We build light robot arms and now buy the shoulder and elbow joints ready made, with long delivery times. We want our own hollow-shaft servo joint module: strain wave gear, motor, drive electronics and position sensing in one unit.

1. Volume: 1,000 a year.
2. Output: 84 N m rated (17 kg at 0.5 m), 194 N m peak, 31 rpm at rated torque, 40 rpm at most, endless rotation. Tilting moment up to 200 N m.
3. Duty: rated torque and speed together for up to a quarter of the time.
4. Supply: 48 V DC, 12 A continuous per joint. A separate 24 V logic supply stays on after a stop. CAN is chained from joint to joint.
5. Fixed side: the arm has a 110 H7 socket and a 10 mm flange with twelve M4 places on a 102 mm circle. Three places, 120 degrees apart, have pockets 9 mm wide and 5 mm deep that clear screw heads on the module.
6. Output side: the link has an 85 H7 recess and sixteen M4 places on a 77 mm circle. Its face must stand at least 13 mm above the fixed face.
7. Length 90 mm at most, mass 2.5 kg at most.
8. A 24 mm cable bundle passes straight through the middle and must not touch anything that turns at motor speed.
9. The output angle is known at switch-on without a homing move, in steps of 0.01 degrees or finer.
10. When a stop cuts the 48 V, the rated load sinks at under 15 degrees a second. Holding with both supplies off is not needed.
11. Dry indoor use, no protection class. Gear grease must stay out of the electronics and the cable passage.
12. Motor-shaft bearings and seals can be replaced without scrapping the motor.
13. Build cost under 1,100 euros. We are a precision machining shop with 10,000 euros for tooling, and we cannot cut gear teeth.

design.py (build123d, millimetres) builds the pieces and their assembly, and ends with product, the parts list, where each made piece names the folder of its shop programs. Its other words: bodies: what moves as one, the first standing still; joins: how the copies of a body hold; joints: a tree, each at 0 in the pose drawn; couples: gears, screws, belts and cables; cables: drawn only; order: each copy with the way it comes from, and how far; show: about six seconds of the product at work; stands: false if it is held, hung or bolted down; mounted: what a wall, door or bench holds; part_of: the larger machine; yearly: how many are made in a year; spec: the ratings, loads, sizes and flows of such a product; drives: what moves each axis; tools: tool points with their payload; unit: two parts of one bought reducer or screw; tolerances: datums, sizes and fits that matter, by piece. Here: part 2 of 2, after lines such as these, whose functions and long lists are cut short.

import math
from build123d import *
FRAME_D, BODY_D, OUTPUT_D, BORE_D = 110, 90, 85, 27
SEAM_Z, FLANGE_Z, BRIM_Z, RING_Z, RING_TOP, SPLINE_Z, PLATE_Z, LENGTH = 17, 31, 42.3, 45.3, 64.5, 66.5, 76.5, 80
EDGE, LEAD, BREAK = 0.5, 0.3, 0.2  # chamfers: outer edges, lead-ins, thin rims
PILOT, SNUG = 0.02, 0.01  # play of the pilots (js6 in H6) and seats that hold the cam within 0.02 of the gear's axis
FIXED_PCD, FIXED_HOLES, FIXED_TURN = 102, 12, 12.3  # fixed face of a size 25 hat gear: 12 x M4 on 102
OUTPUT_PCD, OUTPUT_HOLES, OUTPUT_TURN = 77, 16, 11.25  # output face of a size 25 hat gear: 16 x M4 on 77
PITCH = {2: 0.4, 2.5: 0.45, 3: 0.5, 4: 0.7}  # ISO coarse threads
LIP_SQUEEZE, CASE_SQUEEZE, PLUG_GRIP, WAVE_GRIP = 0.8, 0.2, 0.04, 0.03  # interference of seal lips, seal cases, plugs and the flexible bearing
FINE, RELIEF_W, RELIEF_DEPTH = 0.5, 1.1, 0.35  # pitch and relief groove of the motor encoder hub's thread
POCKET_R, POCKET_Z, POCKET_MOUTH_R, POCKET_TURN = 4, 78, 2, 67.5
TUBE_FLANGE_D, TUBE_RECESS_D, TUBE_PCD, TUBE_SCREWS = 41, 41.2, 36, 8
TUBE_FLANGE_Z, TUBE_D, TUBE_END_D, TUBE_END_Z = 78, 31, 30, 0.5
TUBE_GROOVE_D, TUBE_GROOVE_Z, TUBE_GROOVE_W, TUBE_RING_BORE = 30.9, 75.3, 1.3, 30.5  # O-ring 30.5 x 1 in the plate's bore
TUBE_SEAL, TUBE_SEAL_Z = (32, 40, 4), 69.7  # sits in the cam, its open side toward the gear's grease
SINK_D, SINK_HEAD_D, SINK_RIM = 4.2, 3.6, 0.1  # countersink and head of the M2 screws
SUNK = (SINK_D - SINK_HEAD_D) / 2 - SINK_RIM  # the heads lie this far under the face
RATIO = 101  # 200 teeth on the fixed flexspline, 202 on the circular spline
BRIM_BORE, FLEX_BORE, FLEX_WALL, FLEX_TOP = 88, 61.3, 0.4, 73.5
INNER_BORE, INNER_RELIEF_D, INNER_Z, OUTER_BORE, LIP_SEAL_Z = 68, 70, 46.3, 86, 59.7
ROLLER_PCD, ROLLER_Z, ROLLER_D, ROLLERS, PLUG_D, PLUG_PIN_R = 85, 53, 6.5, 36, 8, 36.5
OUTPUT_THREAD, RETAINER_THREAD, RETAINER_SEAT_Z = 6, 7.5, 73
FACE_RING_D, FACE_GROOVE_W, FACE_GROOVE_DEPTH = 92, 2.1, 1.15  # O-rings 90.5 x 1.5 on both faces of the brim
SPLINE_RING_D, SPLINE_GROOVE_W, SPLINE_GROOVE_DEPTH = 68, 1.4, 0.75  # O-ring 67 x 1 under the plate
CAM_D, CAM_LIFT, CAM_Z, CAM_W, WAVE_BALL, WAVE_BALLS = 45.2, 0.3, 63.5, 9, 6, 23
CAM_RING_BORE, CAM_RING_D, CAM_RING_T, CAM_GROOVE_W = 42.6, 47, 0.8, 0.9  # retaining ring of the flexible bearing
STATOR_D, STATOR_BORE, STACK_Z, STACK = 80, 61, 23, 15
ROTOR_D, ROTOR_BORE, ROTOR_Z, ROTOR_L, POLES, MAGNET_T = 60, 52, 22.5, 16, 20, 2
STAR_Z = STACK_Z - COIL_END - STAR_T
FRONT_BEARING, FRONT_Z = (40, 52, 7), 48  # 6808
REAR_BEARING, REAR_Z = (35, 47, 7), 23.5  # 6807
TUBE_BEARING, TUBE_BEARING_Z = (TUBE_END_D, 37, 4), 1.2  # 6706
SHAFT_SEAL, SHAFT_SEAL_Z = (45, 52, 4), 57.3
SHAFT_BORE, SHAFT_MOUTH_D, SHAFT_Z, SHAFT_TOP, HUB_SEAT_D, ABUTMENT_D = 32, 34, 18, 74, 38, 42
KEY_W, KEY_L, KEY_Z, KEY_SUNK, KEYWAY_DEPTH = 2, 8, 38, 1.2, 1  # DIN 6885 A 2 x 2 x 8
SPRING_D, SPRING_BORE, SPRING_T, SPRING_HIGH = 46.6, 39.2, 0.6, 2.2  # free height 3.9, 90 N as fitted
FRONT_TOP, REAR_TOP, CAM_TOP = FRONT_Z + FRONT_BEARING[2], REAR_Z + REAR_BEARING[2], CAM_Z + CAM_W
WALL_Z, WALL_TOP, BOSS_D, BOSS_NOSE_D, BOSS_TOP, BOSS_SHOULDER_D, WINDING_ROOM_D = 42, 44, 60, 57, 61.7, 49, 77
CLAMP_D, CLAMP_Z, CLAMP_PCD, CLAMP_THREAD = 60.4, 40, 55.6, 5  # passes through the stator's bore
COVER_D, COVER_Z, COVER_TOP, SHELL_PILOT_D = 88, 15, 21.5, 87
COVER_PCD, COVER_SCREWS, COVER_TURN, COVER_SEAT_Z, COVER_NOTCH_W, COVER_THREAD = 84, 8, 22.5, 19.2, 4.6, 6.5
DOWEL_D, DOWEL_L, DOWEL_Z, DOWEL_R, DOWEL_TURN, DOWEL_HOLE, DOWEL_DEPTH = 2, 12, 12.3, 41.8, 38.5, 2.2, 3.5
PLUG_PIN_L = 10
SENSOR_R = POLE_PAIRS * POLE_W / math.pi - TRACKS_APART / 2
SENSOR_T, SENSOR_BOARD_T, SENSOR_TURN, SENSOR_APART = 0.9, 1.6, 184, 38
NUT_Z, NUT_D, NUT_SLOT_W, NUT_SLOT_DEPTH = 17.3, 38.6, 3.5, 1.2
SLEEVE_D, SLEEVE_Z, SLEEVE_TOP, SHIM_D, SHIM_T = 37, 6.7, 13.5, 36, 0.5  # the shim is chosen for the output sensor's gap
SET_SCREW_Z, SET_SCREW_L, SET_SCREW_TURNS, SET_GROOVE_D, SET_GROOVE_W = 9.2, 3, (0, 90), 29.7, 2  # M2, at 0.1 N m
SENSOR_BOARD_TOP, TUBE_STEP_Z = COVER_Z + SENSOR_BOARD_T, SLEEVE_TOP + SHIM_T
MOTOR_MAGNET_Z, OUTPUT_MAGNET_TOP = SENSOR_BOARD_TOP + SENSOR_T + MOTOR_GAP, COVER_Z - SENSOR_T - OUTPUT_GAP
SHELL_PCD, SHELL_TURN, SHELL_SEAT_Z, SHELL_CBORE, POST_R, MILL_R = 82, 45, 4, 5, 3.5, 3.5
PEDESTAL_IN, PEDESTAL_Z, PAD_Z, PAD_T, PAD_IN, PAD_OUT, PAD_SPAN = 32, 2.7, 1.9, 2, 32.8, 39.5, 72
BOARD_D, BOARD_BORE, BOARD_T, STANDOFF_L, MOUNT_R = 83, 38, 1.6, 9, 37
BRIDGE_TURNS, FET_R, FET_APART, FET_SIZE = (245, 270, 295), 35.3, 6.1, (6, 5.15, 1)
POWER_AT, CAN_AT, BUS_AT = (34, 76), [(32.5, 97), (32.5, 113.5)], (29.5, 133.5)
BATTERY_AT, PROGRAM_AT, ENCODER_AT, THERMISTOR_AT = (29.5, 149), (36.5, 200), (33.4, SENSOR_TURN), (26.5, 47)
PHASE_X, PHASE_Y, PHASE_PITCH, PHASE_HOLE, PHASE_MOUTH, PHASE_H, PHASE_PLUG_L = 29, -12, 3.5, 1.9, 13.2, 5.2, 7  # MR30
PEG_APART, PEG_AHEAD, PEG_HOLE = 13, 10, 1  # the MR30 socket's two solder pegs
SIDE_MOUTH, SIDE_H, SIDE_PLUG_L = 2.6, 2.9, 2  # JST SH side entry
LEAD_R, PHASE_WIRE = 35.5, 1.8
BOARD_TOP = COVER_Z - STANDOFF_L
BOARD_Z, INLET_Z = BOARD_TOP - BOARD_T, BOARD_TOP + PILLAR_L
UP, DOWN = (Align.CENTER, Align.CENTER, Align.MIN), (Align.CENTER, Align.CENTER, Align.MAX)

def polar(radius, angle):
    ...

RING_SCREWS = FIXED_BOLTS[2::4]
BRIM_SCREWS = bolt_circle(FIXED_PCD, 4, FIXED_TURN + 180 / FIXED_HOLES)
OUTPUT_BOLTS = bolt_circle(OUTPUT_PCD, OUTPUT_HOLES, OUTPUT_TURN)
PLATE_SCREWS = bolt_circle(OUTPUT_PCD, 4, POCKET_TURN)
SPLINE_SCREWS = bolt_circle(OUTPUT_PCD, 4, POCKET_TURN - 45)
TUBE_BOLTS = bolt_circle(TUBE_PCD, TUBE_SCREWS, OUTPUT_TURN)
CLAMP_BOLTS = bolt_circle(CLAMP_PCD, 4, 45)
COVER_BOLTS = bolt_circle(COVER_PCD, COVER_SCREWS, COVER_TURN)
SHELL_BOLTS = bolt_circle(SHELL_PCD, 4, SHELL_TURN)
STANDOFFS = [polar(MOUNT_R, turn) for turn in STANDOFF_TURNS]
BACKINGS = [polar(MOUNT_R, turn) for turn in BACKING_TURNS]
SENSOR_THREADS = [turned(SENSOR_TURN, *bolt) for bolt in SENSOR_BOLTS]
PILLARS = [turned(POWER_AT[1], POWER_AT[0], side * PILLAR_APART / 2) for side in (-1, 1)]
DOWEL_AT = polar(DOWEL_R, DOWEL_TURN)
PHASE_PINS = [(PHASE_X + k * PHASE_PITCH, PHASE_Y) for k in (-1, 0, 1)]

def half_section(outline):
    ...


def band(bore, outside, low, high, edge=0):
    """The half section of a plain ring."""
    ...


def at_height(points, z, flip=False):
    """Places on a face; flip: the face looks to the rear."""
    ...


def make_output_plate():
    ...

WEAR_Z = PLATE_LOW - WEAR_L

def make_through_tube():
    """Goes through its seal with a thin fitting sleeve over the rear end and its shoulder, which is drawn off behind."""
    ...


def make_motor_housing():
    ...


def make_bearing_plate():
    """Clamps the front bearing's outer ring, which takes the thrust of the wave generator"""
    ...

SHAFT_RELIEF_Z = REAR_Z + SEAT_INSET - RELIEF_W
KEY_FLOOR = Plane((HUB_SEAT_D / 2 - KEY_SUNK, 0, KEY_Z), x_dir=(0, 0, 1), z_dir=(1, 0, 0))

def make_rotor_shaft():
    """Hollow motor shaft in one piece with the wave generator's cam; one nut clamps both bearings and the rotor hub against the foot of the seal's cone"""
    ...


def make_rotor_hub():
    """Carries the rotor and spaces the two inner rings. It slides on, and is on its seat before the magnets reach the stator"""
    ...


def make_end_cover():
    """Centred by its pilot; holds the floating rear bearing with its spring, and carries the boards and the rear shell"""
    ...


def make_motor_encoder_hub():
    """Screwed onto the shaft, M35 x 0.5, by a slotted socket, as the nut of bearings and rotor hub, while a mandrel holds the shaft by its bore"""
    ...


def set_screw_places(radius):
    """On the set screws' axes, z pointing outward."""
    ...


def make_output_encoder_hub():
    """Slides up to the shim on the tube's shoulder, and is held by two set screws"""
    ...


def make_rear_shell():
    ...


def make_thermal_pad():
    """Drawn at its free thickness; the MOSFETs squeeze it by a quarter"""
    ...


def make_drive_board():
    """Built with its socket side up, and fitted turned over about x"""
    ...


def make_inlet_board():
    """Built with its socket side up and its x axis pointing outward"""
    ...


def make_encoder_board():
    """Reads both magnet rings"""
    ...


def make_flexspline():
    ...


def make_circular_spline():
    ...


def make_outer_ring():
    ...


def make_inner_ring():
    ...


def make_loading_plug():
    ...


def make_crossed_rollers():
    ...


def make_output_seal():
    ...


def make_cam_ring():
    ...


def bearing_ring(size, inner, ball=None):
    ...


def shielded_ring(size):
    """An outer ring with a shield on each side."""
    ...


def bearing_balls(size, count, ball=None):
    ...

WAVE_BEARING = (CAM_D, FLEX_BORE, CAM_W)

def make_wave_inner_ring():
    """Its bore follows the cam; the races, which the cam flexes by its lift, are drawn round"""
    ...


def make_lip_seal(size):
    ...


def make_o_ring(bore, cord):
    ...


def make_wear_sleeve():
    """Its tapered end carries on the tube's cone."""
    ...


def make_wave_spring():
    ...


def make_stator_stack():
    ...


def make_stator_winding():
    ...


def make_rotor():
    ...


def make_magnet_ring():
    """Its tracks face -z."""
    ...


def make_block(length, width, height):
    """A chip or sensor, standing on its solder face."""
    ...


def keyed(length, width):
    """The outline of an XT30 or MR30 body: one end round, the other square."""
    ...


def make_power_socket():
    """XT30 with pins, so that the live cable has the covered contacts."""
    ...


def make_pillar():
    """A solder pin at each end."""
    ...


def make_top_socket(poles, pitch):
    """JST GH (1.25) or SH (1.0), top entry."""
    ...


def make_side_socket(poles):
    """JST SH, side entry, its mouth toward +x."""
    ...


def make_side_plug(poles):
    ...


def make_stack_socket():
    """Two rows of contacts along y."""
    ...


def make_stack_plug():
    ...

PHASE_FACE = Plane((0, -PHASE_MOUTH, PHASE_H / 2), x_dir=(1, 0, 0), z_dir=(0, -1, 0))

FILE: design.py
def make_phase_socket():
    """MR30PW, its pins on the x axis and its mouth toward -y."""
    with BuildPart() as socket:
        extrude(PHASE_FACE * keyed(13.7, PHASE_H), -9)
        extrude(PHASE_FACE * keyed(12.3, PHASE_H - 1.3), -5.5, mode=Mode.SUBTRACT)
        with GridLocations(PHASE_PITCH, 0, 3, 1):
            with Locations((0, 0, -3)):
                Cylinder(0.8, 3 + PHASE_H / 2, align=UP)
            with Locations((0, 0.9, PHASE_H / 2)):
                Box(1.8, 5.5, 1.8, align=(Align.CENTER, Align.MAX, Align.CENTER))
        with Locations((0, -PEG_AHEAD, -2)), GridLocations(PEG_APART, 0, 2, 1):
            Cylinder(0.3, 2 + PHASE_H / 2, align=UP)
    return socket.part


def make_phase_plug():
    with BuildPart() as plug:
        extrude(PHASE_FACE * keyed(13.7, PHASE_H - 0.2), PHASE_PLUG_L)
        extrude(PHASE_FACE * keyed(12.3, PHASE_H - 1.3 + PLUG_GRIP), -5.5)
    return plug.part


# ---- Bought fasteners; a screw's origin is under its head
def make_socket_screw(m, length, head_d, head_h, key):
    with BuildPart() as screw:
        revolve(half_section([(0, -length), (m, -length, 0.12 * m), (m, 0), (head_d, 0), (head_d, head_h, 0.1 * m), (0, head_h)]), Axis.Z)
        with BuildSketch(Plane.XY.offset(head_h)):
            RegularPolygon(key / 2, 6, major_radius=False)
        extrude(amount=-max(0.55 * head_h, 1.2), mode=Mode.SUBTRACT)
    return screw.part


def cross_recess(top, span):
    with BuildPart() as recess:
        for plane in (Plane.XZ, Plane.YZ):
            with BuildSketch(plane):
                Polygon((-span / 2, top), (-0.3, top - 1.1), (0.3, top - 1.1), (span / 2, top), align=None)
            extrude(amount=0.25, both=True)
    return recess.part


def make_countersunk_screw(length):
    """M2, its origin on top of the head."""
    with BuildPart() as screw:
        revolve(half_section([(0, -length), (2, -length, 0.24), (2, -SINK_RIM - (SINK_HEAD_D - 2) / 2), (SINK_HEAD_D, -SINK_RIM), (SINK_HEAD_D, 0), (0, 0)]), Axis.Z)
        add(cross_recess(0, 2.3), mode=Mode.SUBTRACT)
    return screw.part


def make_pan_screw(length):
    """M2."""
    with BuildPart() as screw:
        revolve(half_section([(0, -length), (2, -length, 0.24), (2, 0), (4, 0), (4, 1.6, 0.8), (0, 1.6)]), Axis.Z)
        add(cross_recess(1.6, 2.1), mode=Mode.SUBTRACT)
    return screw.part


def make_standoff():
    """M2, 4 across flats, with its stud toward -z."""
    with BuildPart() as standoff:
        with BuildSketch():
            RegularPolygon(2, 6, major_radius=False, rotation=30)
            Circle(1, mode=Mode.SUBTRACT)
        extrude(amount=STANDOFF_L)
        revolve(half_section([(0, -3), (2, -3, 0.24), (2, -0.6), (1.5, -0.6), (1.5, 0), (3, 0), (3, STANDOFF_L - 3.5), (0, STANDOFF_L - 3.5)]), Axis.Z)
    return standoff.part


def make_set_screw():
    """M2, its origin in the middle of its top face."""
    with BuildPart() as screw:
        revolve(half_section([(0, -SET_SCREW_L), (2, -SET_SCREW_L, 0.24), (2, 0), (0, 0)]), Axis.Z)
        with BuildSketch():
            RegularPolygon(0.9 / 2, 6, major_radius=False)
        extrude(amount=-1.2, mode=Mode.SUBTRACT)
    return screw.part


def make_dowel(length):
    with BuildPart() as dowel:
        Cylinder(DOWEL_D / 2, length, align=UP)
        chamfer(dowel.edges().filter_by(GeomType.CIRCLE), BREAK)
    return dowel.part


def make_key():
    with BuildPart() as key:
        with BuildSketch():
            SlotOverall(KEY_L, KEY_W)
        extrude(amount=KEY_W)
    return key.part


def make_shim():
    with BuildPart() as shim:
        revolve(band(TUBE_END_D, SHIM_D, 0, SHIM_T), Axis.Z)
    return shim.part


def on_drive_board(radius, angle, turn=0, aside=0):
    """A place on the board's rear face, x pointing outward."""
    return Rot(0, 0, angle) * Pos(radius, aside, BOARD_Z) * Rot(0, 0, turn) * Rot(180, 0, 0)


def facing(radius, angle, z, rear=False):
    """A place on a board's face toward the output or the rear, x pointing outward."""
    return Rot(0, 0, angle) * Location((radius, 0, z), (180 * rear, 0, 0))


if __name__ == "__main__":
    plate_screw, ring_screw, tube_screw = make_socket_screw(3, 8, 6, 1.5, 2), make_socket_screw(4, 30, 7, 4, 3), make_countersunk_screw(5)
    brim_screw, spline_screw = make_socket_screw(3, 8, 5.5, 3, 2.5), make_socket_screw(3, 12, 5.5, 3, 2.5)
    cover_screw, shell_screw = make_socket_screw(2, 8, 3.8, 2, 1.5), make_socket_screw(2.5, 16, 4.5, 2.5, 2)
    board_screw, sensor_screw, standoff, set_screw = make_pan_screw(4), make_pan_screw(6), make_standoff(), make_set_screw()
    face_ring, mosfet, sensor = make_o_ring(FACE_RING_D - 1.5, 1.5), make_block(*FET_SIZE), make_block(5, 5, SENSOR_T)
    can_socket, magnet_ring, pillar = make_top_socket(3, 1.25), make_magnet_ring(), make_pillar()
    phase_place = Location((PHASE_X, PHASE_Y, BOARD_TOP), (0, 0, 180))
    assembly = Compound(children=[
        make_motor_housing(),  # Motor housing-1
        make_rear_shell(),  # Rear shell-1
        make_end_cover(),  # End cover-1
        make_bearing_plate(),  # Bearing plate-1
        make_output_plate(),  # Output plate-1
        make_through_tube(),  # Through tube-1
        make_rotor_shaft(),  # Rotor shaft-1
        make_rotor_hub(),  # Rotor hub-1
        make_motor_encoder_hub(),  # Motor encoder hub-1
        make_output_encoder_hub(),  # Output encoder hub-1
        Location((0, 0, BOARD_TOP), (180, 0, 0)) * make_drive_board(),  # Drive board-1
        facing(*POWER_AT, INLET_Z + BOARD_T, rear=True) * make_inlet_board(),  # Inlet board-1
        Location((0, 0, COVER_Z), (0, 0, SENSOR_TURN)) * make_encoder_board(),  # Encoder board-1
        Pos(0, 0, PAD_Z) * make_thermal_pad(),  # Thermal pad-1
        make_flexspline(),  # Flexspline-1
        make_circular_spline(),  # Circular spline-1
        make_outer_ring(),  # Output bearing outer ring-1
        make_inner_ring(),  # Output bearing inner ring-1
        make_crossed_rollers(),  # Crossed rollers-1
        make_loading_plug(),  # Loading plug-1
        Pos(PLUG_PIN_R, 0, INNER_Z + 2) * make_dowel(PLUG_PIN_L),  # Plug pin-1
        make_output_seal(),  # Output seal-1
        Pos(0, 0, RING_Z + FACE_GROOVE_DEPTH / 2) * face_ring,  # Brim O-ring-1
        Pos(0, 0, SPLINE_Z - SPLINE_GROOVE_DEPTH / 2) * make_o_ring(INNER_BORE, 1),  # Spline O-ring-1
        *[place * brim_screw for place in at_height(BRIM_SCREWS, BRIM_Z, flip=True)],  # Brim screw
        *[place * spline_screw for place in at_height(SPLINE_SCREWS, RETAINER_SEAT_Z)],  # Spline screw
        Pos(0, 0, CAM_TOP) * make_cam_ring(),  # Wave generator retaining ring-1
        Pos(0, 0, CAM_Z) * make_wave_inner_ring(),  # Wave generator inner ring-1
        Pos(0, 0, CAM_Z) * bearing_balls(WAVE_BEARING, WAVE_BALLS, WAVE_BALL),  # Wave generator balls-1
        Pos(0, 0, CAM_Z) * bearing_ring(WAVE_BEARING, False, WAVE_BALL),  # Wave generator outer ring-1
        Pos(0, 0, STACK_Z) * make_stator_stack(),  # Stator stack-1
        Pos(0, 0, STACK_Z) * make_stator_winding(),  # Stator winding-1
        Pos(0, 0, ROTOR_Z) * make_rotor(),  # Rotor-1
        Location((*polar(LEAD_R, THERMISTOR_AT[1]), STAR_Z), (180, 0, 0)) * make_block(1.8, 1.8, 0.7),  # Thermistor-1
        Pos(0, 0, FRONT_Z) * shielded_ring(FRONT_BEARING),  # Front bearing outer ring-1
        Pos(0, 0, FRONT_Z) * bearing_balls(FRONT_BEARING, 24),  # Front bearing balls-1
        Pos(0, 0, FRONT_Z) * bearing_ring(FRONT_BEARING, True),  # Front bearing inner ring-1
        Pos(0, 0, REAR_Z) * shielded_ring(REAR_BEARING),  # Rear bearing outer ring-1
        Pos(0, 0, REAR_Z) * bearing_balls(REAR_BEARING, 21),  # Rear bearing balls-1
        Pos(0, 0, REAR_Z) * bearing_ring(REAR_BEARING, True),  # Rear bearing inner ring-1
        Pos(0, 0, TUBE_BEARING_Z) * shielded_ring(TUBE_BEARING),  # Tube bearing outer ring-1
        Pos(0, 0, TUBE_BEARING_Z) * bearing_balls(TUBE_BEARING, 24),  # Tube bearing balls-1
        Pos(0, 0, TUBE_BEARING_Z) * bearing_ring(TUBE_BEARING, True),  # Tube bearing inner ring-1
        Pos(0, 0, REAR_Z - SPRING_HIGH) * make_wave_spring(),  # Wave spring-1
        Pos(0, 0, SHAFT_SEAL_Z) * make_lip_seal(SHAFT_SEAL),  # Shaft seal-1
        Pos(0, 0, BRIM_Z - FACE_GROOVE_DEPTH / 2) * face_ring,  # Housing O-ring-1
        Pos(0, 0, PLATE_Z - SPLINE_GROOVE_DEPTH / 2) * make_o_ring(SPLINE_RING_D - 1, 1),  # Plate O-ring-1
        Pos(0, 0, TUBE_SEAL_Z) * make_lip_seal(TUBE_SEAL),  # Tube seal-1
        Pos(0, 0, WEAR_Z) * make_wear_sleeve(),  # Wear sleeve-1
        Pos(0, 0, TUBE_GROOVE_Z + TUBE_GROOVE_W / 2) * make_o_ring(TUBE_RING_BORE, 1),  # Tube O-ring-1
        Pos(0, 0, MOTOR_MAGNET_Z) * magnet_ring,  # Motor magnet ring-1
        facing(0, 0, OUTPUT_MAGNET_TOP, rear=True) * magnet_ring,  # Output magnet ring-1
        facing(SENSOR_R, SENSOR_TURN + SENSOR_APART / 2, SENSOR_BOARD_TOP) * sensor,  # Encoder sensor-1
        facing(SENSOR_R, SENSOR_TURN - SENSOR_APART / 2, COVER_Z, rear=True) * sensor,  # Encoder sensor-2
        *[on_drive_board(FET_R, turn, aside=side * FET_APART / 2) * mosfet for turn in BRIDGE_TURNS for side in (-1, 1)],  # MOSFET
        facing(*POWER_AT, INLET_Z, rear=True) * Rot(0, 0, 180) * make_power_socket(),  # Power socket-1
        *[place * pillar for place in at_height(PILLARS, BOARD_TOP)],  # Power pillar
        *[on_drive_board(*at, 90) * can_socket for at in CAN_AT],  # CAN socket
        on_drive_board(*BUS_AT, 90) * make_top_socket(4, 1),  # Bus socket-1
        on_drive_board(*BATTERY_AT, 90) * make_top_socket(2, 1),  # Battery socket-1
        on_drive_board(*PROGRAM_AT, 90) * make_top_socket(3, 1),  # Programming socket-1
        phase_place * make_phase_socket(),  # Phase socket-1
        phase_place * make_phase_plug(),  # Phase plug-1
        facing(*ENCODER_AT, BOARD_TOP) * make_stack_socket(),  # Encoder socket-1
        facing(*ENCODER_AT, COVER_Z, rear=True) * make_stack_plug(),  # Encoder plug-1
        facing(*THERMISTOR_AT, BOARD_TOP) * make_side_socket(2),  # Thermistor socket-1
        facing(*THERMISTOR_AT, BOARD_TOP) * make_side_plug(2),  # Thermistor plug-1
        *[place * ring_screw for place in at_height(RING_SCREWS, RING_TOP)],  # Ring screw
        *[place * plate_screw for place in at_height(PLATE_SCREWS, POCKET_Z)],  # Plate screw
        *[place * tube_screw for place in at_height(TUBE_BOLTS, LENGTH - SUNK)],  # Tube screw
        *[place * tube_screw for place in at_height(CLAMP_BOLTS, CLAMP_Z + SUNK, flip=True)],  # Bearing plate screw
        *[place * cover_screw for place in at_height(COVER_BOLTS, COVER_SEAT_Z, flip=True)],  # Cover screw
        *[place * shell_screw for place in at_height(SHELL_BOLTS, SHELL_SEAT_Z, flip=True)],  # Shell screw
        *[place * standoff for place in at_height(STANDOFFS + BACKINGS, COVER_Z, flip=True)],  # Standoff
        *[place * board_screw for place in at_height(STANDOFFS, BOARD_Z, flip=True)],  # Drive board screw
        *[place * sensor_screw for place in at_height(SENSOR_THREADS, COVER_Z, flip=True)],  # Encoder board screw
        *[place * set_screw for place in set_screw_places(SET_GROOVE_D / 2 + SET_SCREW_L)],  # Set screw
        Pos(*DOWEL_AT, DOWEL_Z) * make_dowel(DOWEL_L),  # Dowel-1
        KEY_FLOOR.location * make_key(),  # Rotor key-1
        Pos(0, 0, SLEEVE_TOP) * make_shim(),  # Encoder shim-1
    ])


# ---- The product
GEAR = "strain wave reducer, hat type, size 25, 100 to 1, with crossed roller bearing and matched flexible bearing, 84 N m rated, 194 N m peak"
MOTOR = "frameless torque motor 80 x 15, bore 52, 48 V, 1.5 N m at 13.6 A, 4.2 N m peak, 4100 rpm at rated torque"
FRONT, REAR, STEADY = (f"ball bearing {size}, shielded, greased for life" for size in ("6808-ZZ, 40 x 52 x 7", "6807-ZZ, 35 x 47 x 7", "6706-ZZ, 30 x 37 x 4"))
MAGNET_RING = "two-track encoder magnet ring 42 x 55 x 1, 64 and 63 pole pairs, 1.28 mm poles"
AXIS = {"at": [0, 0, 0], "axis": [0, 0, 1]}
FRONTWARD, REARWARD = [0, 0, 1], [0, 0, -1]


def made(folder, material="aluminium 6061-T6", finish="anodised aluminium", **more):
    return {"folder": folder, "material": material, "finish": finish, **more}


def bought(name, material, finish, grams, **more):
    return {"bought": name, "material": material, "finish": finish, "grams": grams, **more}


def thread(male, d, start, end, points=((0, 0),), pitch=None):
    return [{"male": male, "d": d, "pitch": pitch or PITCH[d], "from": [x, y, start], "to": [x, y, end]} for x, y in points]


def copies(name, count):
    return [f"{name}-{k + 1}" for k in range(count)]


def bearing(name):
    return [f"{name} {part}-1" for part in ("outer ring", "balls", "inner ring")]


def bearing_pieces(name, sold_as, *grams):
    return {copy[:-2]: bought(sold_as, "bearing steel", "ground steel", g) for copy, g in zip(bearing(name), grams)}


def fit(d, z, size):
    return {"at": [d / 2, 0, z], "size": size}


def put(names, way, travel):
    return {"put": names, "from": way, "travel": travel}


def motor_lead(x):
    """From the winding, through the cover's slot, into the back of the phase plug."""
    y, z, plug = math.sqrt(LEAD_R ** 2 - x ** 2), BOARD_TOP + PHASE_H / 2, PHASE_Y + PHASE_MOUTH + PHASE_PLUG_L
    bend = min(y - plug, 5 * PHASE_WIRE)
    return [["frame", [x, y, STAR_Z], REARWARD], ["frame", [x, y, z + bend], REARWARD], ["frame", [x, plug, z], [0, -1, 0]]]


def plug_back(radius, angle):
    return [*polar(radius + SIDE_MOUTH + SIDE_PLUG_L, angle), BOARD_TOP + SIDE_H / 2]


def radial(angle, way=1):
    return [*polar(way, angle), 0]


GEAR_COPIES = ["Flexspline-1", "Circular spline-1", "Output bearing outer ring-1", "Output bearing inner ring-1", "Crossed rollers-1", "Loading plug-1",
               "Plug pin-1", "Output seal-1", "Brim O-ring-1", "Spline O-ring-1", *copies("Brim screw", 4), *copies("Spline screw", 4)]
WAVE_COPIES = ["Wave generator retaining ring-1", *bearing("Wave generator")]
REAR_PARTS = [*copies("MOSFET", 6), *copies("CAN socket", 2), "Bus socket-1", "Battery socket-1", "Programming socket-1"]
FRONT_PARTS = ["Phase socket-1", "Encoder socket-1", "Thermistor socket-1"]

product = {
    "name": "Strain wave servo joint module, 110 mm frame",
    "yearly": 1000,
    "part_of": "robot arm",
    "stands": False,
    "mounted": ["Output bearing outer ring-1"],
    "pieces": {
        "Motor housing": made("motor_housing"),
        "Rear shell": made("rear_shell"),
        "End cover": made("end_cover"),
        "Bearing plate": made("bearing_plate"),
        "Output plate": made("output_plate"),
        "Through tube": made("through_tube"),
        "Rotor shaft": made("rotor_shaft", "alloy steel 42CrMo4", "ground steel", threads=thread(True, REAR_BEARING[0], SHAFT_Z, SHAFT_RELIEF_Z, pitch=FINE)),
        "Rotor hub": made("rotor_hub", "alloy steel 42CrMo4", "blackened steel"),
        "Motor encoder hub": made("motor_encoder_hub", "free-cutting steel 11SMnPb30", "blackened steel",
                                  threads=thread(False, REAR_BEARING[0], NUT_Z, REAR_Z, pitch=FINE)),
        "Output encoder hub": made("output_encoder_hub", "free-cutting steel 11SMnPb30", "blackened steel"),
        "Drive board": made("drive_board", "FR4", "green"),
        "Inlet board": made("inlet_board", "FR4", "green"),
        "Encoder board": made("encoder_board", "FR4", "green"),
        "Thermal pad": made("thermal_pad", "silicone", "#7fa6c9 rubber"),
        "Flexspline": bought(GEAR, "alloy steel", "bright steel", 111),
        "Circular spline": bought(GEAR, "ductile iron", "bright steel", 153, threads=thread(False, 3, PLATE_Z, PLATE_Z - RETAINER_THREAD, PLATE_SCREWS)),
        "Output bearing outer ring": bought(GEAR, "bearing steel", "blackened steel", 437, threads=thread(False, 3, RING_Z, RING_Z + RETAINER_THREAD, BRIM_SCREWS)),
        "Output bearing inner ring": bought(GEAR, "bearing steel", "blackened steel", 221, threads=thread(False, 4, SPLINE_Z, SPLINE_Z - OUTPUT_THREAD, OUTPUT_BOLTS)
                                            + thread(False, 3, SPLINE_Z, SPLINE_Z - RETAINER_THREAD, SPLINE_SCREWS)),
        "Crossed rollers": bought(GEAR, "bearing steel", "ground steel", 58),
        "Loading plug": bought(GEAR, "bearing steel", "ground steel", 1.6),
        "Plug pin": bought(GEAR, "bearing steel", "ground steel", 0.25),
        "Output seal": bought(GEAR, "rubber FKM", "#4a2c24 rubber", 9),
        "Brim O-ring": bought(GEAR, "rubber NBR", "black rubber", 0.6),
        "Spline O-ring": bought(GEAR, "rubber NBR", "black rubber", 0.2),
        "Brim screw": bought(GEAR, "alloy steel", "blackened steel", 0.9, threads=thread(True, 3, 0, -8)),
        "Spline screw": bought(GEAR, "alloy steel", "blackened steel", 1.1, threads=thread(True, 3, 0, -12)),
        "Wave generator retaining ring": bought("split external retaining ring for shaft 44, 42.6 x 47 x 0.8", "spring steel", "blackened steel", 1.9, flexible=True),
        **bearing_pieces("Wave generator", GEAR, 24, 16, 19),
        "Stator stack": bought(MOTOR, "laminated silicon steel", "steel", 149),
        "Stator winding": bought(MOTOR, "copper, potted", "copper", 93),
        "Rotor": bought(MOTOR, "steel ring with neodymium magnets", "nickel", 80),
        "Thermistor": bought("NTC thermistor 10k", "ceramic", "black plastic", 0.02),
        **bearing_pieces("Front bearing", FRONT, 15, 4, 12),
        **bearing_pieces("Rear bearing", REAR, 13, 3.5, 11),
        **bearing_pieces("Tube bearing", STEADY, 3.5, 0.8, 3),
        "Wave spring": bought("wave spring washer for bearing 6204, 46.6 x 39.2 x 0.6, 90 N", "spring steel", "bright steel", 2.3, flexible=True),
        "Shaft seal": bought("rotary shaft seal 45 x 52 x 4, springless low-friction lip, fkm", "rubber FKM", "#4a2c24 rubber", 3.5),
        "Housing O-ring": {"bought": "ORING 90.5x1.5", "material": "rubber NBR"},
        "Plate O-ring": {"bought": "ORING 67x1", "material": "rubber NBR"},
        "Tube O-ring": {"bought": "ORING 30.5x1", "material": "rubber NBR"},
        "Tube seal": bought("rotary shaft seal 32 x 40 x 4, springless low-friction lip, fkm", "rubber FKM", "#4a2c24 rubber", 3),
        "Wear sleeve": bought("thin-wall seal wear sleeve 31.5 x 32 x 5, hardened and plunge ground, one end tapered", "stainless steel 420", "ground steel", 0.9),
        "Motor magnet ring": bought(MAGNET_RING, "bonded ferrite", "#3a3330 plastic", 3.6),
        "Output magnet ring": bought(MAGNET_RING, "bonded ferrite", "#3a3330 plastic", 3.6),
        "Encoder sensor": bought("absolute two-track magnetic encoder chip for 1.28 mm poles, DFN16 5 x 5, 18 bit, 5 V", "epoxy", "black plastic", 0.07),
        "MOSFET": bought("MOSFET BSC040N10NS5, 100 V 100 A", "epoxy", "black plastic", 0.1),
        "Power socket": bought("power socket XT30UPB-M, 15 A, 30 A peak", "PA6", "yellow plastic", 1.1),
        "Power pillar": bought("board-to-board solder pillar 2.5 x 3.4, pins 1.5, tinned brass, 23 A", "brass", "tin", 0.21),
        "CAN socket": bought("socket JST GH, 3 poles, top entry", "PA6", "white plastic", 0.15),
        "Bus socket": bought("socket JST SH, 4 poles, top entry", "PA6", "white plastic", 0.1),
        "Battery socket": bought("socket JST SH, 2 poles, top entry", "PA6", "white plastic", 0.07),
        "Programming socket": bought("socket JST SH, 3 poles, top entry", "PA6", "white plastic", 0.08),
        "Phase socket": bought("socket MR30PW-M, 3 poles, 15 A, 30 A peak", "PA6", "yellow plastic", 1.6),
        "Phase plug": bought("plug MR30-F, 3 poles, 15 A, 30 A peak", "PA6", "yellow plastic", 1.6),
        "Encoder socket": bought("board-to-board socket 2 x 4, 1.27 mm pitch, surface mount, 4.4 high", "PA6", "black plastic", 0.1),
        "Encoder plug": bought("board-to-board header 2 x 4, 1.27 mm pitch, surface mount, for 9 mm between boards", "PA6", "black plastic", 0.15),
        "Thermistor socket": bought("socket JST SH, 2 poles, side entry", "PA6", "white plastic", 0.07),
        "Thermistor plug": bought("plug JST SH, 2 poles", "PA6", "white plastic", 0.04),
        "Ring screw": {"bought": "ISO4762 M4x30", "finish": "blackened steel"},
        "Plate screw": bought("low-head hex socket screw M3x8, head 6 x 1.5, A2", "stainless steel 304", "stainless steel", 0.7, threads=thread(True, 3, 0, -8)),
        **{name: bought("countersunk cross-head screw M2x5, A2", "stainless steel 304", "stainless steel", 0.14, threads=thread(True, 2, -1, -5))
           for name in ("Tube screw", "Bearing plate screw")},
        "Cover screw": {"bought": "ISO4762 M2x8"},
        "Shell screw": {"bought": "ISO4762 M2.5x16", "finish": "stainless steel"},
        "Standoff": bought("male-female hexagon standoff M2 x 9 + 3, 4 across flats, brass", "brass", "brass", 1,
                           threads=thread(True, 2, -0.6, -3) + thread(False, 2, STANDOFF_L, STANDOFF_L - 3.5)),
        "Drive board screw": {"bought": "ISO7045 M2x4"},
        "Encoder board screw": {"bought": "ISO7045 M2x6"},
        "Set screw": {"bought": "ISO4026 M2x3"},
        "Dowel": {"bought": "ISO2338 2x12"},
        "Rotor key": bought("parallel key DIN6885 A 2 x 2 x 8, steel C45", "steel C45", "bright steel", 0.24),
        "Encoder shim": bought("shim ring 30 x 36, chosen from 0.2 to 0.8 thick", "spring steel", "bright steel", 1.2),
    },
    # Balls and rollers go round at their cages' speed, and the wave generator's outer ring stays with the flexspline; each rides on one body
    "bodies": {
        "frame": ["Motor housing-1"],
        "output": ["Output plate-1", "Through tube-1", "Circular spline-1", "Output bearing inner ring-1", "Loading plug-1", "Plug pin-1", "Spline O-ring-1",
                   "Plate O-ring-1", "Tube O-ring-1", "Wear sleeve-1", "Output encoder hub-1", "Output magnet ring-1", "Encoder shim-1", "Tube bearing inner ring-1",
                   *copies("Spline screw", 4), *copies("Plate screw", 4), *copies("Tube screw", TUBE_SCREWS), *copies("Set screw", 2)],
        "rotor": ["Rotor shaft-1", "Rotor hub-1", "Rotor key-1", "Rotor-1", *WAVE_COPIES, "Tube seal-1", "Front bearing inner ring-1",
                  "Front bearing balls-1", "Rear bearing inner ring-1", "Rear bearing balls-1", "Motor encoder hub-1", "Motor magnet ring-1"],
    },
    # All screws, the standoffs and the motor encoder hub go in with medium threadlocker; the gear and the seals' lips are packed with grease
    "joins": [
        ["Stator stack-1", "Motor housing-1", "glue"], ["Thermistor-1", "Stator winding-1", "glue"], ["Shaft seal-1", "Motor housing-1", "press"],
        ["Rotor-1", "Rotor hub-1", "glue"], ["Wave generator inner ring-1", "Rotor shaft-1", "press"], ["Tube seal-1", "Rotor shaft-1", "press"],
        ["Motor magnet ring-1", "Motor encoder hub-1", "glue"], ["Output magnet ring-1", "Output encoder hub-1", "glue"],
        ["Tube bearing outer ring-1", "Rear shell-1", "glue"], ["Wear sleeve-1", "Through tube-1", "press"], ["Dowel-1", "End cover-1", "press"],
        *[[part, "Drive board-1", "solder"] for part in (*REAR_PARTS, *FRONT_PARTS, *copies("Power pillar", 2))],
        *[[part, "Inlet board-1", "solder"] for part in ("Power socket-1", *copies("Power pillar", 2))],
        *[[part, "Encoder board-1", "solder"] for part in (*copies("Encoder sensor", 2), "Encoder plug-1")],
        # The plugs hold by friction and pull out by hand
        *[[f"{name} plug-1", f"{name} socket-1", "press"] for name in ("Phase", "Thermistor")],
    ],
    "joints": [
        {"name": "output", "type": "hinge", "on": "frame", "moves": "output", **AXIS},
        {"name": "rotor", "type": "hinge", "on": "frame", "moves": "rotor", **AXIS},
    ],
    # The wave generator works through the flexspline, whose teeth are the ones that mesh with the circular spline's
    "couples": [{"follows": "rotor", "drive": "output", "ratio": RATIO, "between": ["Wave generator outer ring-1", "Circular spline-1"], "unit": True}],
    # Rated speed is 31 rpm; 40 rpm is 4040 rpm at the rotor, and takes 42 V at rated torque, of the 45 V that the bridge gives.
    # Rated torque and speed together are for a quarter of the time; the winding's thermistor and the controller's own sensor cut the current back.
    "drives": [{"joint": "output", "by": ["Stator stack-1", "Rotor-1"], "rated": 84, "peak": 194, "speed": 240, "brake": False}],
    # Rated torque holds 17 kg at 0.5 m; the arm is the buyer's, so the load stands on the output face
    "tools": [{"on": "Output plate-1", "at": [0, 0, LENGTH], "payload_kg": 17}],
    # Rails, all on the drive board:
    #   48 V (24 to 48), 10.5 A rated, 20 A peak, from the power socket through the inlet board's pillars, on 141 uF of hybrid and 100 uF of ceramic
    #     capacitors and a 54 V suppressor; its semiconductors bear 90 V or more.
    #     Fuse, stop contactor, precharge and regeneration clamp are the arm's, and the stop cuts this rail
    #   24 V, 0.2 A, from the bus socket through a fuse, for logic only; the stop leaves it on, and diodes join it with the 48 V
    #   12 V, 0.2 A, stepped down from the higher of those two, for the gate drivers
    #   5 V, 0.3 A, stepped down from 12 V, for the encoder board
    #   3.3 V, 0.15 A, regulated from 5 V, for the controller, the current amplifiers and CAN
    #   3 V from a cell outside, through a diode that blocks charging, keeps the controller's turn count
    # Motor: three half bridges, through the phase plug and three leads of 1 mm2; 12.6 A rated, 27 A peak
    # Stop: when the 48 V falls, the three low sides short the winding, and the rated load sinks at under 10 degrees a second; this version has no holding brake
    # Winding thermistor: an analogue input, through a twin lead
    # Motor and output encoders: SPI with a select line each, through the board-to-board connector
    "cables": [
        *[{"d": PHASE_WIRE, "finish": f"{colour} plastic", "through": motor_lead(x)} for (x, _), colour in zip(PHASE_PINS, ("red", "yellow", "blue"))],
        {"d": 1, "finish": "white plastic", "through": [
            ["frame", [*polar(LEAD_R, THERMISTOR_AT[1]), STAR_Z - 0.7], REARWARD], ["frame", [*polar(LEAD_R, THERMISTOR_AT[1]), BOARD_TOP + 5.5], REARWARD],
            ["frame", plug_back(*THERMISTOR_AT), radial(THERMISTOR_AT[1], -1)]]},
    ],
    "order": [
        {"put": ["Motor housing-1"]},
        put(["Shaft seal-1"], FRONTWARD, 10),
        put(bearing("Front bearing"), REARWARD, 45),
        put(["Bearing plate-1"], REARWARD, 35),
        put(copies("Bearing plate screw", 4), REARWARD, 35),
        {"group": "stator", "steps": [{"put": ["Stator stack-1", "Stator winding-1"]}, put(["Thermistor-1"], REARWARD, 5)]},
        put(["@stator"], REARWARD, 30),
        put(["Housing O-ring-1"], FRONTWARD, 20),
        put(GEAR_COPIES, FRONTWARD, 25),
        put(copies("Ring screw", 3), FRONTWARD, 45),
        {"group": "wave generator", "steps": [
            {"put": ["Rotor shaft-1"]}, put(["Rotor key-1"], radial(0), 5), put(bearing("Wave generator"), FRONTWARD, 15),
            put(["Wave generator retaining ring-1"], FRONTWARD, 5), put(["Tube seal-1"], FRONTWARD, 8)]},
        put(["@wave generator"], FRONTWARD, 65),

        {"group": "rotor", "steps": [{"put": ["Rotor hub-1"]}, put(["Rotor-1"], REARWARD, 15)]},
        put(["@rotor"], REARWARD, 35),
        put(bearing("Rear bearing"), REARWARD, 20),
        {"group": "cover", "steps": [{"put": ["End cover-1"]}, put(["Dowel-1"], FRONTWARD, 20), put(["Wave spring-1"], FRONTWARD, 15)]},
        put(["@cover"], REARWARD, 20),
        put(copies("Cover screw", COVER_SCREWS), REARWARD, 15),
        {"group": "motor encoder", "steps": [{"put": ["Motor encoder hub-1"]}, put(["Motor magnet ring-1"], REARWARD, 5)]},
        put(["@motor encoder"], REARWARD, 15),
        put(["Plate O-ring-1"], FRONTWARD, 5),
        put(["Output plate-1"], FRONTWARD, 10),
        put(copies("Plate screw", 4), FRONTWARD, 15),
        {"group": "tube", "steps": [{"put": ["Through tube-1"]}, put(["Tube O-ring-1"], REARWARD, 80), put(["Wear sleeve-1"], REARWARD, 80)]},
        put(["@tube"], FRONTWARD, 85),
        put(copies("Tube screw", TUBE_SCREWS), FRONTWARD, 10),
        {"group": "encoder board", "steps": [
            {"put": ["Encoder board-1"]}, put(["Encoder sensor-1"], FRONTWARD, 5), put(["Encoder sensor-2", "Encoder plug-1"], REARWARD, 5)]},
        put(["@encoder board"], REARWARD, 20),
        put(copies("Encoder board screw", 2), REARWARD, 20),
        put(["Encoder shim-1"], REARWARD, 20),
        {"group": "output encoder", "steps": [{"put": ["Output encoder hub-1"]}, put(["Output magnet ring-1"], FRONTWARD, 5)]},
        put(["@output encoder"], REARWARD, 20),
        *[put([screw], radial(turn), 15) for screw, turn in zip(copies("Set screw", 2), SET_SCREW_TURNS)],
        put(copies("Standoff", len(STANDOFFS + BACKINGS)), REARWARD, 20),
        {"group": "inlet", "steps": [{"put": ["Inlet board-1"]}, put(["Power socket-1", *copies("Power pillar", 2)], REARWARD, 8)]},
        {"group": "drive board", "steps": [
            {"put": ["Drive board-1"]}, put(REAR_PARTS, REARWARD, 8), put(FRONT_PARTS, FRONTWARD, 8), put(["@inlet"], FRONTWARD, 20)]},
        put(["@drive board"], REARWARD, 20),
        put(copies("Drive board screw", 4), REARWARD, 15),
        {"put": ["Phase plug-1"], "path": [[0, 7, 0], [25, 0, 0]]},
        put(["Thermistor plug-1"], radial(THERMISTOR_AT[1]), 20),
        {"group": "shell", "steps": [{"put": ["Rear shell-1"]}, put(bearing("Tube bearing"), FRONTWARD, 20), put(["Thermal pad-1"], FRONTWARD, 15)]},
        put(["@shell"], REARWARD, 20),
        put(copies("Shell screw", 4), REARWARD, 25),
    ],
    "show": [{"move": {"output": 180}, "seconds": 1.5}, {"move": {"output": -180}, "seconds": 2.5}, {"move": {"output": 45}, "seconds": 1.5},
             {"move": {"output": 0}, "seconds": 0.7}],
    # The shaft is measured from its front bearing's shoulder and seat; two pilots centre its cam in the gear
    "tolerances": {
        "Rotor shaft": {"datums": [[(FRONT_BEARING[0] + ABUTMENT_D) / 4, 0, FRONT_TOP], [FRONT_BEARING[0] / 2, 0, (FRONT_Z + FRONT_TOP) / 2]],
                        "features": [fit(CAM_RING_BORE, CAM_TOP + CAM_GROOVE_W / 2, "h11"), fit(TUBE_SEAL[1], (TUBE_SEAL_Z + CAM_TOP) / 2, "H8")]},
        "Motor housing": {"features": [fit(BRIM_BORE - PILOT, (BRIM_Z + WALL_TOP) / 2, "js6"), fit(COVER_D, (SEAM_Z + COVER_TOP) / 2, "H6")]},
        "End cover": {"features": [fit(COVER_D - PILOT, (COVER_SEAT_Z + COVER_TOP) / 2, "js6")]},
    },
    "spec": {
        "size": [FRAME_D, FRAME_D, LENGTH], "grams": 2060, "volts": 48, "watts": 505,
        "mates": [["Output bearing outer ring-1", f"PCD {FIXED_PCD}"], ["Output plate-1", f"PCD {OUTPUT_PCD}"]],
        "loads": [{"joint": "output", "newton_metres": 194}],
    },
}
